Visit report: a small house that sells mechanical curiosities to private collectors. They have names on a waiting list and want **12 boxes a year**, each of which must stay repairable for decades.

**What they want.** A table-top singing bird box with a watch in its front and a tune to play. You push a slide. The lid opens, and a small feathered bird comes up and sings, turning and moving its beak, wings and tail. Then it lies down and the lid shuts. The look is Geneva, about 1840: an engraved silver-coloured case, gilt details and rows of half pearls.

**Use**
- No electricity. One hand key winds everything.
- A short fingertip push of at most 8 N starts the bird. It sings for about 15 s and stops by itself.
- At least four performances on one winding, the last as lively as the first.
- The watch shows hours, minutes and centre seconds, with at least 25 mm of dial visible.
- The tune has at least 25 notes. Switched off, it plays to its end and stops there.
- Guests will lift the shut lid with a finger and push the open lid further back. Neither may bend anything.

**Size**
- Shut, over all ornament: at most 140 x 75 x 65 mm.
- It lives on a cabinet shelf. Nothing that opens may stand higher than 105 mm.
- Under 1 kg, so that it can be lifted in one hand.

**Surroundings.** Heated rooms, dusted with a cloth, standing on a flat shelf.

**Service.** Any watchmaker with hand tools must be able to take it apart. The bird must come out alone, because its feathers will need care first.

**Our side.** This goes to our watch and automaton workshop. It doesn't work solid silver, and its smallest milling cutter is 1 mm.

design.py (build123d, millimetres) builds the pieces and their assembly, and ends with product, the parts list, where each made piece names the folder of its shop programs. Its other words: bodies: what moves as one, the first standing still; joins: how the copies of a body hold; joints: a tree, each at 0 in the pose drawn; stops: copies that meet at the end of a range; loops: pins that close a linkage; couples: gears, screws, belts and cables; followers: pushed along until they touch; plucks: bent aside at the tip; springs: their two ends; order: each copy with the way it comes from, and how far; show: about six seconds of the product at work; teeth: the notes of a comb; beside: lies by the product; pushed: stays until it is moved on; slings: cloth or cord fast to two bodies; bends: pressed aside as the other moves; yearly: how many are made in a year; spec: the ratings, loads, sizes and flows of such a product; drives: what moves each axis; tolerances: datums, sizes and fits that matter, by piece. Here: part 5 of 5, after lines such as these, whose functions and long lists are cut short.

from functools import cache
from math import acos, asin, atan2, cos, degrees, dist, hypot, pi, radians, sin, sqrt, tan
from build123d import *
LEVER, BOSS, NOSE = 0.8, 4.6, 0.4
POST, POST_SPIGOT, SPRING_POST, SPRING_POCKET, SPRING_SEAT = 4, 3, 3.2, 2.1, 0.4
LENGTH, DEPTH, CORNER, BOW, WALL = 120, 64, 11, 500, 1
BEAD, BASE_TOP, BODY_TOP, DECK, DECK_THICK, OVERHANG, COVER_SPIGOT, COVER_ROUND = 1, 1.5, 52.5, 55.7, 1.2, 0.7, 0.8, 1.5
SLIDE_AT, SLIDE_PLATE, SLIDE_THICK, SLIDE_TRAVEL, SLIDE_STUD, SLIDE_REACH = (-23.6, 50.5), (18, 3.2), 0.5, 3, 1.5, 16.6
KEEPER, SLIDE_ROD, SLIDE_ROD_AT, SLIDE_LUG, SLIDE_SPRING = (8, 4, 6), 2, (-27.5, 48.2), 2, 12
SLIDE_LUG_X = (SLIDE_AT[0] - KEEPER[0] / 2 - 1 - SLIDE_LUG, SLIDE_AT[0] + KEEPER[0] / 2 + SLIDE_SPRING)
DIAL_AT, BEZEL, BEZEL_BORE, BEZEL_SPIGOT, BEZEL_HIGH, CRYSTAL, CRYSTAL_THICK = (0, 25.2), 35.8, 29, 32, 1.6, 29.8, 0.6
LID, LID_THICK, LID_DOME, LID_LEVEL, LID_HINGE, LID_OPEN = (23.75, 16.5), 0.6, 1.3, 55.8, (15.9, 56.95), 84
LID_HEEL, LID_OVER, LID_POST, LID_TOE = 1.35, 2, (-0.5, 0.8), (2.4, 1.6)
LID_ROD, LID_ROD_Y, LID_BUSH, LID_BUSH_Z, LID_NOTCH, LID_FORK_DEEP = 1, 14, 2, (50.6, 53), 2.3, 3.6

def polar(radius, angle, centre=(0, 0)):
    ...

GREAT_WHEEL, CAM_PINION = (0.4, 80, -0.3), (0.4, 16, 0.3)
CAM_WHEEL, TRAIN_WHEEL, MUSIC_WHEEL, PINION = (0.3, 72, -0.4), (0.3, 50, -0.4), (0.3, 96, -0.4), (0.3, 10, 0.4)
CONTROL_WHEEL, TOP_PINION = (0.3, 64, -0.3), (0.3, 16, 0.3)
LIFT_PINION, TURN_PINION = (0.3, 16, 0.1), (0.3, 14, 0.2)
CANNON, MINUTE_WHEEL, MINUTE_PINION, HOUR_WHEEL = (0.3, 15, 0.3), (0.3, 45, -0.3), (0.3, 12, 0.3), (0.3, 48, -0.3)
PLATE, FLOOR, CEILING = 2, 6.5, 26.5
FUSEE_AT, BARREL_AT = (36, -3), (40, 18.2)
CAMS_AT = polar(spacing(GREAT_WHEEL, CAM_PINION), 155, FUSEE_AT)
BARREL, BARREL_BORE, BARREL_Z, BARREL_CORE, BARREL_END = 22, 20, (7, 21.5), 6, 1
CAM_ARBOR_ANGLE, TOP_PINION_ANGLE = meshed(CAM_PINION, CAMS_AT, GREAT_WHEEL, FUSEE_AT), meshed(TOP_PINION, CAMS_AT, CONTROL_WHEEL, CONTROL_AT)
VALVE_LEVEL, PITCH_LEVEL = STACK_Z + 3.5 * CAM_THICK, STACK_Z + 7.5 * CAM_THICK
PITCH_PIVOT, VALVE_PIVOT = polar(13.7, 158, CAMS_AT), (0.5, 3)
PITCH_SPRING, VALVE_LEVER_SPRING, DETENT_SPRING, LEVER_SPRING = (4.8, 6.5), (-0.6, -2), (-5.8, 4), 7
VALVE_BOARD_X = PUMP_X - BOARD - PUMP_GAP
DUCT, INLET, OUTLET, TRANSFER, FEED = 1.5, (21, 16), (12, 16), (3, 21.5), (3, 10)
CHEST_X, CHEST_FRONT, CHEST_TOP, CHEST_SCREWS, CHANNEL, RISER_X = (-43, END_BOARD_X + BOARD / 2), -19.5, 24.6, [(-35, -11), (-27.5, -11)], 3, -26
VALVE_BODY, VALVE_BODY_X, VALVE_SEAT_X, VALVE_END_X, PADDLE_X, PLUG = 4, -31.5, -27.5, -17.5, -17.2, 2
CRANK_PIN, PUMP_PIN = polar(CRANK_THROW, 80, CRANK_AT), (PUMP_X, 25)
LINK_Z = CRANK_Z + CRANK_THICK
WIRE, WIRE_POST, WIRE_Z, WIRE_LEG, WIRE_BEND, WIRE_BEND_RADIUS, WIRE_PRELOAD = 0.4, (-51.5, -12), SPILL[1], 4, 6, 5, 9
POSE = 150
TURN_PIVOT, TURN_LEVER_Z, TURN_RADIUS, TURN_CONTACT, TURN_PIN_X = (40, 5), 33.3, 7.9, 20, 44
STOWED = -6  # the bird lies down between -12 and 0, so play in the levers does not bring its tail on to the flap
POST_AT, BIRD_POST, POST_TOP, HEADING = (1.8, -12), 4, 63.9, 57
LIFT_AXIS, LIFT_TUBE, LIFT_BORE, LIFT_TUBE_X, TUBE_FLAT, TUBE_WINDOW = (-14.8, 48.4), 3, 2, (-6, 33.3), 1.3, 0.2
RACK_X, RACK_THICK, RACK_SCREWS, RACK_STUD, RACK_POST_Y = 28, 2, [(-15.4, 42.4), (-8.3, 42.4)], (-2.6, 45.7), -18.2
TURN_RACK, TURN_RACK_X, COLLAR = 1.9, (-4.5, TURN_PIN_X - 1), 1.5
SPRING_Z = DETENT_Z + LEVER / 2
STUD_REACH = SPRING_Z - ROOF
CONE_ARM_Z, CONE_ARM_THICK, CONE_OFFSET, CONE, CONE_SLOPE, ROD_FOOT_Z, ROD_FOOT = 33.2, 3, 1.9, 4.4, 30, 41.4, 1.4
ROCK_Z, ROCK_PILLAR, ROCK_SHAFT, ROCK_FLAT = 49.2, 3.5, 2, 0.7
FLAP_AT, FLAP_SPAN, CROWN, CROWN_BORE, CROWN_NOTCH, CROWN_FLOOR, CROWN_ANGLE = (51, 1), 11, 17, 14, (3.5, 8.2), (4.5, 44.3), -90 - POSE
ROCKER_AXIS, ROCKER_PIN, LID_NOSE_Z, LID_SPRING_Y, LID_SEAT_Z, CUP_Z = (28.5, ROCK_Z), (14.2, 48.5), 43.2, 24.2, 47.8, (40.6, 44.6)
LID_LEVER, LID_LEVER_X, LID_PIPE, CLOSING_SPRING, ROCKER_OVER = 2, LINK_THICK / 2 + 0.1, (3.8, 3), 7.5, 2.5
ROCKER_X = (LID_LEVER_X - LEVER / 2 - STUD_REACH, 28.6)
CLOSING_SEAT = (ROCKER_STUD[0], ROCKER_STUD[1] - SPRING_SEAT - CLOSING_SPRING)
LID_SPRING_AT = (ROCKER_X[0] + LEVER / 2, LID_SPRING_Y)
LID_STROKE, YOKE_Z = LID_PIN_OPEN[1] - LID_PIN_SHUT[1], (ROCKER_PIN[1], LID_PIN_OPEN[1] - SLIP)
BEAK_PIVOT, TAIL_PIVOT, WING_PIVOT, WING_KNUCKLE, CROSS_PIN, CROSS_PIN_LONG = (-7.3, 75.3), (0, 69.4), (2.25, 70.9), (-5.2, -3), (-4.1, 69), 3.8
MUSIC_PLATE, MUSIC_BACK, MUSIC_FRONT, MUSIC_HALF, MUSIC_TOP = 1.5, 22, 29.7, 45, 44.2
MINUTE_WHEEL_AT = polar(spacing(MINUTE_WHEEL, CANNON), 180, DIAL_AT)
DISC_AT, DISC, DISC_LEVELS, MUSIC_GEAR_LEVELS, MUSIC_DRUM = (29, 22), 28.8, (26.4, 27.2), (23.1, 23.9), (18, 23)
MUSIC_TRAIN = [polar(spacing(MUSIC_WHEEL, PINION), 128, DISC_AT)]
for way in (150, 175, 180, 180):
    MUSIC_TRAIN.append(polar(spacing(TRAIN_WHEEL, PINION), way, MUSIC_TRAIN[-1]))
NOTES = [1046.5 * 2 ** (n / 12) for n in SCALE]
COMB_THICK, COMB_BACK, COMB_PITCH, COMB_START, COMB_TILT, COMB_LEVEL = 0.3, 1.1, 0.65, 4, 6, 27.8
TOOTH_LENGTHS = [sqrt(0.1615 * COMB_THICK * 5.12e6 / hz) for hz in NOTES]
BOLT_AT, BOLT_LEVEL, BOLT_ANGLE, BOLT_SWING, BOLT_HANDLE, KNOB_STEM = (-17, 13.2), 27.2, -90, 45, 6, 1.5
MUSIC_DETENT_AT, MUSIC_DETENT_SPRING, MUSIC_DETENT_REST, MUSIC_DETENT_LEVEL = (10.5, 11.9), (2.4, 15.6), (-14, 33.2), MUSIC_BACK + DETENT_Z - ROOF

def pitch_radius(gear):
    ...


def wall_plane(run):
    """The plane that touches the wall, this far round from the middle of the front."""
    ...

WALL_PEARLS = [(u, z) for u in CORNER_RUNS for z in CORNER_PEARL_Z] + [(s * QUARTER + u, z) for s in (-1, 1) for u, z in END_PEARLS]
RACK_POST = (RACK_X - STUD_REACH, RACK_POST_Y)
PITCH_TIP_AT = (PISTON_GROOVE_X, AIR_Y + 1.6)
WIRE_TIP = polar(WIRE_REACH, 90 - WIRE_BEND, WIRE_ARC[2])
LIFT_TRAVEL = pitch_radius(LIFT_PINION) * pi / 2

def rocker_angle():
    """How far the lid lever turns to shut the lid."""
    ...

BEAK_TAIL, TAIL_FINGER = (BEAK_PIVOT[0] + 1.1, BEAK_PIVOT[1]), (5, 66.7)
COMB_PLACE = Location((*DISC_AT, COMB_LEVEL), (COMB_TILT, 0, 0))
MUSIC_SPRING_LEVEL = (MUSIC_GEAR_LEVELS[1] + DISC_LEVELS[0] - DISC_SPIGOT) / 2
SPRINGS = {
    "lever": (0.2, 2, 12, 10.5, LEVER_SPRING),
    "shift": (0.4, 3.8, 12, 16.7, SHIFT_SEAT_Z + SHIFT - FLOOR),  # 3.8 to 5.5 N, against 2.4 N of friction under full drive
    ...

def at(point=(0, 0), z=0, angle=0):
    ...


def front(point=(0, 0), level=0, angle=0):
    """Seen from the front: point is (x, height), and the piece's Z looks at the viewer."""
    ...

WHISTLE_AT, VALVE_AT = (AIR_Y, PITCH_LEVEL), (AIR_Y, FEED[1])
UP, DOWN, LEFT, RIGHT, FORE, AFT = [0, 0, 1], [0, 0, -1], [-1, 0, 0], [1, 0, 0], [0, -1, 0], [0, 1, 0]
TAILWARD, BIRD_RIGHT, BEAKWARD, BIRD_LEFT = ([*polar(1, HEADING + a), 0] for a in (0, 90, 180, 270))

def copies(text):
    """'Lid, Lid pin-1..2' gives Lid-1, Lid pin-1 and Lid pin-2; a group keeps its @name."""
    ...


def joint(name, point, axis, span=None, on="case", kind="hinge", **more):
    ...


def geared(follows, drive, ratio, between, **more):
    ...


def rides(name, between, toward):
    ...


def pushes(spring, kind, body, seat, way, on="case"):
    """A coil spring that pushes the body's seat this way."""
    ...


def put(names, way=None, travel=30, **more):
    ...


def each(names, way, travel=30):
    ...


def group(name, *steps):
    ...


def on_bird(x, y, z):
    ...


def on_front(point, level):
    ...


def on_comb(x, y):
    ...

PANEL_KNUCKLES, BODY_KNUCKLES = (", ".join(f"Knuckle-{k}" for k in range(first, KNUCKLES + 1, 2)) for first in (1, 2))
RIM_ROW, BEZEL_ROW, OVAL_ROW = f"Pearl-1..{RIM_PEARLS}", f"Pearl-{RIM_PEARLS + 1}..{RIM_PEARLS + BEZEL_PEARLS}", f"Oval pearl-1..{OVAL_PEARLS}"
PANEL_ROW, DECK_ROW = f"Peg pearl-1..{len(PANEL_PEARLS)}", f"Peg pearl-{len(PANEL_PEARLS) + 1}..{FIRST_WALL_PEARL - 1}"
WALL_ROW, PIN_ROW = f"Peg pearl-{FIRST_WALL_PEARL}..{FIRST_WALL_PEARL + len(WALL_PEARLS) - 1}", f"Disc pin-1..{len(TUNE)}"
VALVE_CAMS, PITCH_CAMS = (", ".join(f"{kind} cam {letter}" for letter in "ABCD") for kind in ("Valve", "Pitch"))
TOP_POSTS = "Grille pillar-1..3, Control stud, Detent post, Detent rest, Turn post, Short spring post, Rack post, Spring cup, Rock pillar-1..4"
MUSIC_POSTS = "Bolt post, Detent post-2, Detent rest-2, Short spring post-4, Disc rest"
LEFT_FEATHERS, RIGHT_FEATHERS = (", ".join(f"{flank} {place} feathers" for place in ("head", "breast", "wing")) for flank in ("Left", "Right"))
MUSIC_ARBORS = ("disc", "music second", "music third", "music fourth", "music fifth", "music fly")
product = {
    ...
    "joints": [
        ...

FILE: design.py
        joint("rocker", (ROCKER_X[0], *ROCKER_AXIS), RIGHT, (0, rocker_angle() + ROCKER_OVER + 0.5)),
        joint("lid lever", (LID_LEVER_X, *ROCKER_AXIS), RIGHT, (0, rocker_angle())),
        joint("lid rod", (0, LID_ROD_Y, sum(LID_BUSH_Z) / 2), DOWN, (-0.1, LID_STROKE), kind="slide"),
        joint("lid", (0, *LID_HINGE), RIGHT, (-LID_OVER, LID_OPEN)),
        joint("lift rack", (RACK_X + RACK_THICK / 2, *RACK_SCREWS[0]), FORE, (0, LIFT_TRAVEL), kind="slide"),
        joint("lift", (POST_AT[0], *LIFT_AXIS), LEFT, (0, 90)),
        joint("flap", (*FLAP_AT, ROCK_Z), FORE, (0, 14)),
        joint("turn lever", (*TURN_PIVOT, TURN_LEVER_Z + LEVER / 2), UP, (-8, 8)),
        joint("turn rack", (RACK_X, *LIFT_AXIS), RIGHT, (-2.45, 2.5), on="lift", kind="slide"),
        joint("bird", (*POST_AT, DECK), UP, (STOWED - HEADING - 2, 122 - HEADING), on="lift"),
        joint("rod", (*POST_AT, DECK), UP, (0, 0.6), on="bird", kind="slide"),
        joint("beak", on_bird(BEAK_PIVOT[0], 0, BEAK_PIVOT[1]), BIRD_LEFT, (0, 34), on="bird"),
        joint("left wing", on_bird(CROSS_PIN[0], -WING_PIVOT[0], WING_PIVOT[1]), BEAKWARD, (0, 21), on="bird"),
        joint("right wing", on_bird(CROSS_PIN[0], *WING_PIVOT), TAILWARD, (0, 21), on="bird"),
        joint("tail", on_bird(TAIL_PIVOT[0], 0, TAIL_PIVOT[1]), BIRD_LEFT, (0, 9), on="bird"),
        *(joint(name, on_front(DIAL_AT, MUSIC_FRONT + 1), AFT) for name in ("seconds", "minutes", "hours")),
        joint("minute wheel", on_front(MINUTE_WHEEL_AT, MUSIC_FRONT + 1), AFT),
        *(joint(name, on_front(p, MUSIC_SPRING_LEVEL), AFT) for name, p in zip(MUSIC_ARBORS, (DISC_AT, *MUSIC_TRAIN))),
        joint("music detent", on_front(MUSIC_DETENT_AT, MUSIC_DETENT_LEVEL + LEVER / 2), AFT, (-0.2, 3.2)),
        joint("bolt", on_front(BOLT_AT, BOLT_LEVEL), FORE, (0, BOLT_SWING), holds_by=copies("Wave washer, Music bolt")),
    ],
    "stops": [
        *({"joint": "slide", "at": end, "between": copies("Slide knob, Body")} for end in (0, SLIDE_TRAVEL)),
        *({"joint": "bolt", "at": end, "between": copies("Music knob, Music plate")} for end in (0, BOLT_SWING)),
        {"joint": "panel", "at": 0, "between": copies("Front panel, Base")},
        {"joint": "lid", "at": -LID_OVER, "between": copies("Lid lug, Oval frame")},
        {"joint": "lid", "at": LID_OPEN, "between": copies("Lid, Oval frame")},
        {"joint": "lift", "at": 0, "between": copies("Carrier, Grille")},
        {"joint": "valve", "at": 0, "between": copies("Air valve, Valve body")},
    ],
    "loops": [{"between": ["pump link", "crank"], "at": [*CRANK_PIN, LINK_Z + LEVER / 2], "axis": UP}],
    "couples": [
        geared("cams.turn", "song", CONTROL_WHEEL[1] / TOP_PINION[1], "Top pinion, Control wheel"),
        geared("fusee", "cams.turn", -CAM_PINION[1] / GREAT_WHEEL[1], "Great wheel, Cam arbor"),
        {"follows": "barrel", "drive": "fusee", "between": copies("Barrel, Fusee"), "belt": "Chain-1", "crossed": True},  # the chain is hooked at both ends and climbs the cone
        geared("third", "cams.turn", -CAM_WHEEL[1] / PINION[1], "Third pinion, Cam wheel"),
        geared("crank", "third", -TRAIN_WHEEL[1] / PINION[1], "Crank pinion, Train wheel"),
        geared("fly", "crank", -TRAIN_WHEEL[1] / PINION[1], "Fly pinion, Train wheel-2"),
        geared("lift", "lift rack", degrees(1 / pitch_radius(LIFT_PINION)), "Lift pinion, Lift rack"),
        geared("bird", "turn rack", degrees(1 / pitch_radius(TURN_PINION)), "Turn pinion, Turn rack"),
        geared("piston", "pitch lever", (PITCH_PIVOT[1] - PITCH_TIP_AT[1]) * sin(radians(12)) / 12, "Piston, Pitch lever"),
        geared("beak", "rod", degrees(1 / dist(BEAK_PIVOT, BEAK_TAIL)), "Lower beak, Lifter"),
        geared("lid rod", "lid lever", LID_STROKE / rocker_angle(), "Lid yoke, Lid pin-3"),
        geared("lid", "lid rod", LID_OPEN / LID_STROKE, "Lid pin-2, Lid yoke-2"),
        geared("minutes", "seconds", 1 / 60, "Centre arbor, Seconds arbor", unit=True),
        geared("minute wheel", "minutes", -CANNON[1] / MINUTE_WHEEL[1], "Minute wheel, Cannon pinion"),
        geared("hours", "minute wheel", -MINUTE_PINION[1] / HOUR_WHEEL[1], "Hour wheel, Minute pinion"),
        geared("music second", "disc", -MUSIC_WHEEL[1] / PINION[1], "Music second pinion, Music barrel"),
        geared("music third", "music second", -TRAIN_WHEEL[1] / PINION[1], "Music third pinion, Train wheel-3"),
        geared("music fourth", "music third", -TRAIN_WHEEL[1] / PINION[1], "Music fourth pinion, Train wheel-4"),
        geared("music fifth", "music fourth", -TRAIN_WHEEL[1] / PINION[1], "Music fifth pinion, Train wheel-5"),
        geared("music fly", "music fifth", -TRAIN_WHEEL[1] / PINION[1], "Music fly pinion, Train wheel-6"),
    ],

    "followers": [
        rides("cams.slide", "Cam arbor, Snail", 1),
        rides("pitch lever", f"Pitch lever, {PITCH_CAMS}", 1),
        rides("valve lever", f"Valve lever, {VALVE_CAMS}", -1),
        rides("valve", "Air valve, Paddle", -1),
        rides("detent", "Detent, Stop cam, Slide leg", -1),
        {"joint": "cross", "between": copies("Maltese cross, Stop finger"), "pushed": True},
        rides("rocker", "Rocker finger, Lid cam", -1),
        rides("lid lever", "Lid lever, Short spring post-2", 1),
        rides("lift rack", "Lift rack, Lift cam", -1),
        rides("flap", "Short pin, Flap cam", 1),
        rides("turn lever", "Turn lever, Turn cam", 1),
        rides("turn rack", "Rack collar, Turn pin", 1),
        rides("rod", "Rod foot, Lifting cone", -1),
        rides("left wing", "Left wing, Cross pin", -1),
        rides("right wing", "Right wing, Cross pin", -1),
        rides("tail", "Tail lever, Lifter", -1),
        rides("music detent", "Music detent, Music barrel, Music knob", 1),
    ],
    "springs": [
        pushes("Shift spring", "shift", "cams", (*CAMS_AT, FLOOR + SPRINGS["shift"][4]), UP),
        pushes("Slide spring", "slide", "slide", (SLIDE_LUG_X[1] - SLIDE_SPRING, *SLIDE_ROD_AT), LEFT),
        pushes("Lever spring", "lever", "pitch lever", (*PITCH_SPRING, PITCH_LEVEL), RIGHT),
        pushes("Lever spring-2", "lever", "valve lever", (*VALVE_LEVER_SPRING, VALVE_LEVEL), RIGHT),
        pushes("Lever spring-3", "lever", "detent", (*DETENT_SPRING, SPRING_Z), RIGHT),
        pushes("Lever spring-4", "lever", "music detent", on_front(MUSIC_DETENT_SPRING, MUSIC_BACK + STUD_REACH), RIGHT),
        pushes("Valve spring", "valve", "valve", (VALVE_SEAT_X - 1, *VALVE_AT), RIGHT),
        pushes("Lid spring", "lid", "rocker", (*LID_SPRING_AT, LID_SEAT_Z), UP),
        pushes("Closing spring", "closing", "lid lever", (LID_LEVER_X + LEVER / 2, *CLOSING_SEAT), DOWN, on="rocker"),
        pushes("Lift spring", "lift", "lift rack", (RACK_POST[0], RACK_STUD[0] - SPRING_SEAT, RACK_STUD[1]), AFT),
        pushes("Turn spring", "turn", "turn rack", (TURN_RACK_X[1] - COLLAR, *LIFT_AXIS), RIGHT, on="lift"),
        pushes("Rod spring", "rod", "rod", (*POST_AT, ROD_FOOT_Z + 1), DOWN, on="bird"),
        {"copy": "Reservoir spring-1", "from": ["case", [*WIRE_POST, WIRE_Z]], "to": ["reservoir", list((at(WIRE_POST, WIRE_Z) * at(WIRE_TIP)).position)]},
        {"copy": "Mainspring-1", "from": ["case", [*polar(BARREL_CORE / 2, 180, BARREL_AT), sum(BARREL_Z) / 2]], "to": ["barrel", [*polar(BARREL_BORE / 2, 0, BARREL_AT), sum(BARREL_Z) / 2]]},
        {"copy": "Music spring-1", "from": ["case", on_front(polar(BARREL_CORE / 2, 180, DISC_AT), MUSIC_SPRING_LEVEL)], "to": ["disc", on_front(polar(MUSIC_DRUM[0] / 2, 0, DISC_AT), MUSIC_SPRING_LEVEL)]},
    ],
    "slings": [["Pump skin-1", "case", "pump"], ["Pump skin-2", "case", "pump"], ["Reservoir skin-1", "case", "reservoir"]],
    "bends": [copies("Flap valve-5, Spill pin")],
    "plucks": [["Comb-1", pin] for pin in copies(PIN_ROW)],
    "teeth": [{"note_hz": round(hz), "root": on_comb(COMB_START + k * COMB_PITCH, length), "tip": on_comb(COMB_START + k * COMB_PITCH, 0)} for k, (hz, length) in enumerate(zip(NOTES, TOOTH_LENGTHS))],
    "order": [
        # Motor and train
        put("Bottom plate"),
        group("wire spring", put("Wire post"), put("Reservoir spring", AFT, 5)),
        *each("@wire spring, Wire post-2, Pillar-1..4, Pitch post, Tall spring post, Valve spring post", UP),
        *each("Maltese cross, Cross stud", DOWN),
        group("barrel", put("Barrel"), put("Barrel arbor", DOWN), put("Mainspring", in_place="wound"), put("Barrel lid", DOWN)),
        group("cam stack", put("Cam hub"), *each(f"Steady pin, {VALVE_CAMS}, {PITCH_CAMS}, Cam wheel, Cam arbor", UP)),
        group("fusee", put("Fusee arbor"), *each("Fusee, Great wheel, Ratchet-2, Click-2, Short screw-4..5", UP)),
        group("third", put("Third pinion"), put("Train wheel", UP)),
        group("fly", put("Fly pinion"), put("Fly vane", FORE), put("Fly vane-2", AFT)),
        group("crank arbor", put("Crank pinion"), put("Train wheel-2", UP)),
        group("valve lever", put("Valve lever"), put("Paddle", LEFT), put("Valve arbor", UP)),
        *each("@barrel, Shift spring, @cam stack, @fusee", UP, 40),
        put("Chain", in_place="wound"),
        put("Stop finger", DOWN),
        put("@valve lever", UP, 40, turn={"at": [*VALVE_PIVOT, VALVE_LEVEL], "axis": DOWN, "angle": 14}),
        group("pitch lever", put("Lever pipe"), put("Pitch lever", UP)),
        put("@pitch lever", path=[[-0.7, 0, 0], [-1.7, 2, 0], [0, 0, 30]]),
        *each("Pitch screw, Lever spring-1..2, @third, @fly, @crank arbor", UP, 40),
        # Air
        group("whistle", put("Whistle"), put("Whistle plug", LEFT), put("Piston", RIGHT)),
        group("wind chest", put("Wind chest"), put("Valve body", RIGHT), *each("Air valve, Valve spring, Chest plug-1..2", LEFT), put("@whistle", RIGHT)),
        group("valve board", put("Valve board"), put("Flap valve-2", RIGHT), put("Flap valve-3..4", LEFT)),
        group("reservoir board", put("Reservoir board"), put("Flap valve-5", RIGHT)),
        group("bellows", put("End board"), *each("Flap valve, Pump skin, Pump board, Pump skin-2, @valve board, Reservoir skin, @reservoir board", LEFT), put("Pump stud", UP), put("@wind chest", FORE)),
        put("Washer-1..2", UP),
        put("@bellows", UP, 40),
        *each("Chest screw-1..2, Board screw-1..2", UP),
        put("Nut-1..2", DOWN),
        put("Spill pin", LEFT, 10),
        # Upper deck
        group("top plate", put("Top plate"), put(TOP_POSTS, UP)),
        group("turn lever", put("Lever pipe-2"), *each("Turn lever, Turn pin", UP)),
        group("cone arm", put("Cone arm"), put("Lifting cone", UP)),
        *each("@top plate, Wide screw-1..4, Ratchet, Click, Short screw-1..3, Crank", UP),
        put("Set screw", RIGHT, 5),
        put("Top pinion", UP),
        put("Taper pin", [*polar(1, CAM_ARBOR_ANGLE), 0], 5),
        *each("Control hub, Stop cam, Detent, Lever screw-3, Lever spring-3, Pump link, Lever screw-1..2, @cone arm", UP),
        put("Set screw-2", LEFT, 5),
        *each("Control wheel, Turn cam, @turn lever, Wide screw-6", UP),
        *each("Snail, Lift cam, Lid cam, Flap cam, Stack screw-1..2, Wide screw-5, Lid spring", UP),
        group("lid lever", put("Lid pipe"), put("Lid lever", RIGHT)),
        group("rocker arm", put("Rocker arm"), *each("Short spring post-2, @lid lever", RIGHT), put("Closing spring", FORE, 5)),
        put("@rocker arm", UP),
        *each("Rocker shaft, Rocker finger", RIGHT, 40),
        group("flap", put("Flap"), *each("Flap arm, Short pin", DOWN)),
        put("Flap arbor", FORE),
        put("@flap", UP),
        # Carrier
        group("turn rack", put("Turn rack"), put("Rack collar", RIGHT), put("Turn spring", LEFT, 50)),
        group("lift rack", put("Lift rack"), put("Short spring post-3", LEFT), put("Right cock", RIGHT), put("Rack screw-1..2", LEFT)),
        group("carrier", put("Lift tube"), put("Carrier", LEFT), put("Lift pinion", RIGHT), put("Left cock", LEFT), *each("@lift rack, @turn rack", RIGHT, 50)),
        *each("@carrier, Cock screw-1..2", UP),
        put("Lift spring", LEFT, 5),
        put("Steady pin-2", FORE, 15),
        group("lid rod", put("Lid rod"), put("Lid yoke-2", UP)),
        group("grille", put("Grille"), put("Lid post", DOWN), *each("Lid bush, @lid rod", UP), put("Lid yoke", DOWN)),
        put("@grille", UP),
        put("Short screw-6..8", UP),
        put("Lid pin-3", LEFT, 5),
        # Music and watch
        group("music barrel", put("Music barrel"), put("Music arbor", FORE), put("Music spring", in_place="wound"), put("Music disc", FORE), put(PIN_ROW, FORE)),
        group("music second", put("Music second pinion"), put("Train wheel-3", AFT)),
        group("music third", put("Music third pinion"), put("Train wheel-4", FORE)),
        group("music fourth", put("Music fourth pinion"), put("Train wheel-5", FORE)),
        group("music fifth", put("Music fifth pinion"), put("Train wheel-6", AFT)),
        group("music fly", put("Music fly pinion"), put("Fly finger", FORE), put("Music vane", RIGHT), put("Music vane-2", LEFT)),
        group("bolt", put("Music bolt"), put("Music knob", FORE)),
        group("pierced plate", put("Pierced plate"), put("Winding cup", AFT)),
        group("minute wheel", put("Minute pinion"), put("Minute wheel", AFT)),
        group("hour wheel", put("Hour pipe"), put("Hour wheel", AFT)),
        group("seconds hand", put("Seconds hand"), put("Seconds pipe", AFT)),
        group("watch", put("Watch movement, Centre arbor, Seconds arbor"),
              *each("@pierced plate, Flush screw-20..21, Cannon pinion, @minute wheel, @hour wheel, Dial, Hour hand, Minute hand, @seconds hand", FORE)),
        # Comb and block are first screwed to the bare music plate and reamed with it. The set is washed and kept together, and the comb goes on again over the barrel.
        group("music", put("Music plate"), put(f"{MUSIC_POSTS}, Music foot-1..2, Music pillar-1..2, Comb block", FORE), put("Flush screw-11..15", AFT),
              *each("Music ratchet, Music click, Short screw-10..11, @music second, @music barrel, @music third, @music fifth, @music fourth, Comb", FORE),
              put("Flush screw-22..23", list(Plane(front() * COMB_PLACE).z_dir)), put("Comb pin-1..2", FORE), put("Music detent", path=[[-4, 0, 0], [0, -30, 0]]),
              *each("Lever screw-4, Lever spring-4, @music fly, @bolt, Wave washer, Bolt screw, @watch, Flush screw-16..19", FORE)),
        *each("Base, Flush screw-1..4", DOWN),
        put("@music", FORE),
        put("Flush screw-5..6", DOWN),
        # Case
        group("slide", put("Slide knob"), put("Slide plate", AFT)),
        group("hood", put("Body"), put("Case lug-1..2, Slide lug-1..2", DOWN, 60), put(f"End knuckle-1..2, {BODY_KNUCKLES}", FORE), *each("Cover, Oval frame", UP),
              put("Slide keeper", DOWN, 60), put("@slide", FORE), put("Slide leg", path=[[0, 1, 0], [0, 0, -60]]), put("Slide spring", DOWN, 60), put("Slide rod", path=[[30, 0, 0], [0, 0, -60]]),
              put(f"{RIM_ROW}, {OVAL_ROW}, {DECK_ROW}", UP, 5), *(put(name, list(wall_plane(u).z_dir), 5) for name, (u, _) in zip(copies(WALL_ROW), WALL_PEARLS))),
        put("@hood", UP, 90),
        put("Flush screw-7..10", DOWN),
        group("panel", put("Front panel"), put(PANEL_KNUCKLES, UP), *each("Bezel, Crystal", FORE), put(f"{BEZEL_ROW}, {PANEL_ROW}", FORE, 5)),
        put("@panel", path=[[0, 0, -0.2], [0, -30, 0]]),
        put("Hinge pin", RIGHT, 110),
        *each("Coiled pin, Hinge tip", LEFT),
        *each("Coiled pin-2, Hinge tip-2", RIGHT),
        group("lid", put("Lid"), put("Lid lug", FORE)),
        put("@lid", UP),
        put("Lid pin", path=[[3.8, 0, 0], [0, 15, 30]]),
        put("Lid pin-2", path=[[3.8, 0, 0], [0, -6, 2], [20, 0, 20]]),
        # The bird is built and tried on the bench. Frame, rod and post are each soldered and washed before they go together.
        group("bird frame", put("Spindle"), put("Bird cheek", BIRD_LEFT), put("Bird cheek-2", BIRD_RIGHT)),
        group("rod", put("Push rod"), put("Lifter", UP)),
        group("post", put("Bird post"), put("Post foot", UP)),
        group("left wing", put("Left wing"), put("Wing bush", TAILWARD, 20)),
        group("right wing", put("Right wing"), put("Wing bush-2", TAILWARD, 20)),
        group("bird", put("@bird frame"), *each("@rod, Tail lever", UP, 40), *each("Lower beak, Bird keel", BEAKWARD),
              *each("Bird pin-1..2, Cross pin, Left shell, @left wing", BIRD_LEFT), *each("Right shell, @right wing", BIRD_RIGHT, 20), put("Wing pin-1..2", BEAKWARD),
              put("Bird head", UP), put("Upper beak", BEAKWARD), put("Tail", TAILWARD, 5), *each(LEFT_FEATHERS, BIRD_LEFT), *each(RIGHT_FEATHERS, BIRD_RIGHT),
              *each("@post, Turn pinion, Rod spring, Rod foot", DOWN)),
        *each("@bird, Short screw-9, Winding key", UP, 50),
    ],
    "beside": copies("Winding key"),
    "tolerances": {"together": [["Music plate", "Comb block"], ["Comb block", "Comb"], ["Music plate", "Comb"]]},  # the holes of the comb's two dowels
    # Bird and music are driven by their mainsprings, 360 to 200 and 20 to 8 N mm, which stand under springs only
    "drives": [{"joint": "seconds", "by": copies("Watch movement, Seconds arbor"), "rated": 2e-05, "peak": 3e-05, "speed": 6}],
    "show": [
        {"move": {"song": 111, "seconds": 30, "disc": 60}, "seconds": 2.5, "steady": True},
        {"move": {"song": 360 - POSE, "seconds": 54, "disc": 108}, "seconds": 2, "steady": True},
        {"move": {"slide": SLIDE_TRAVEL, "seconds": 60, "disc": 120}, "seconds": 0.5, "steady": True},
        {"move": {"song": 405 - POSE, "seconds": 72, "disc": 144}, "seconds": 1, "steady": True},
        {"move": {"song": 360, "slide": 0, "seconds": 96, "disc": 192}, "seconds": 2, "steady": True},
    ],
    "spec": {
        "size": [LENGTH, None, None],
        "grams": 700,
        "flows": [{"of": "air", "bar": 0.006, "in": [VALVE_BOARD_X - 1, *FEED], "out": [RISER_X, *WHISTLE_AT], "open": {"valve": 1}, "shut": {"valve": 0}}],
    },
}
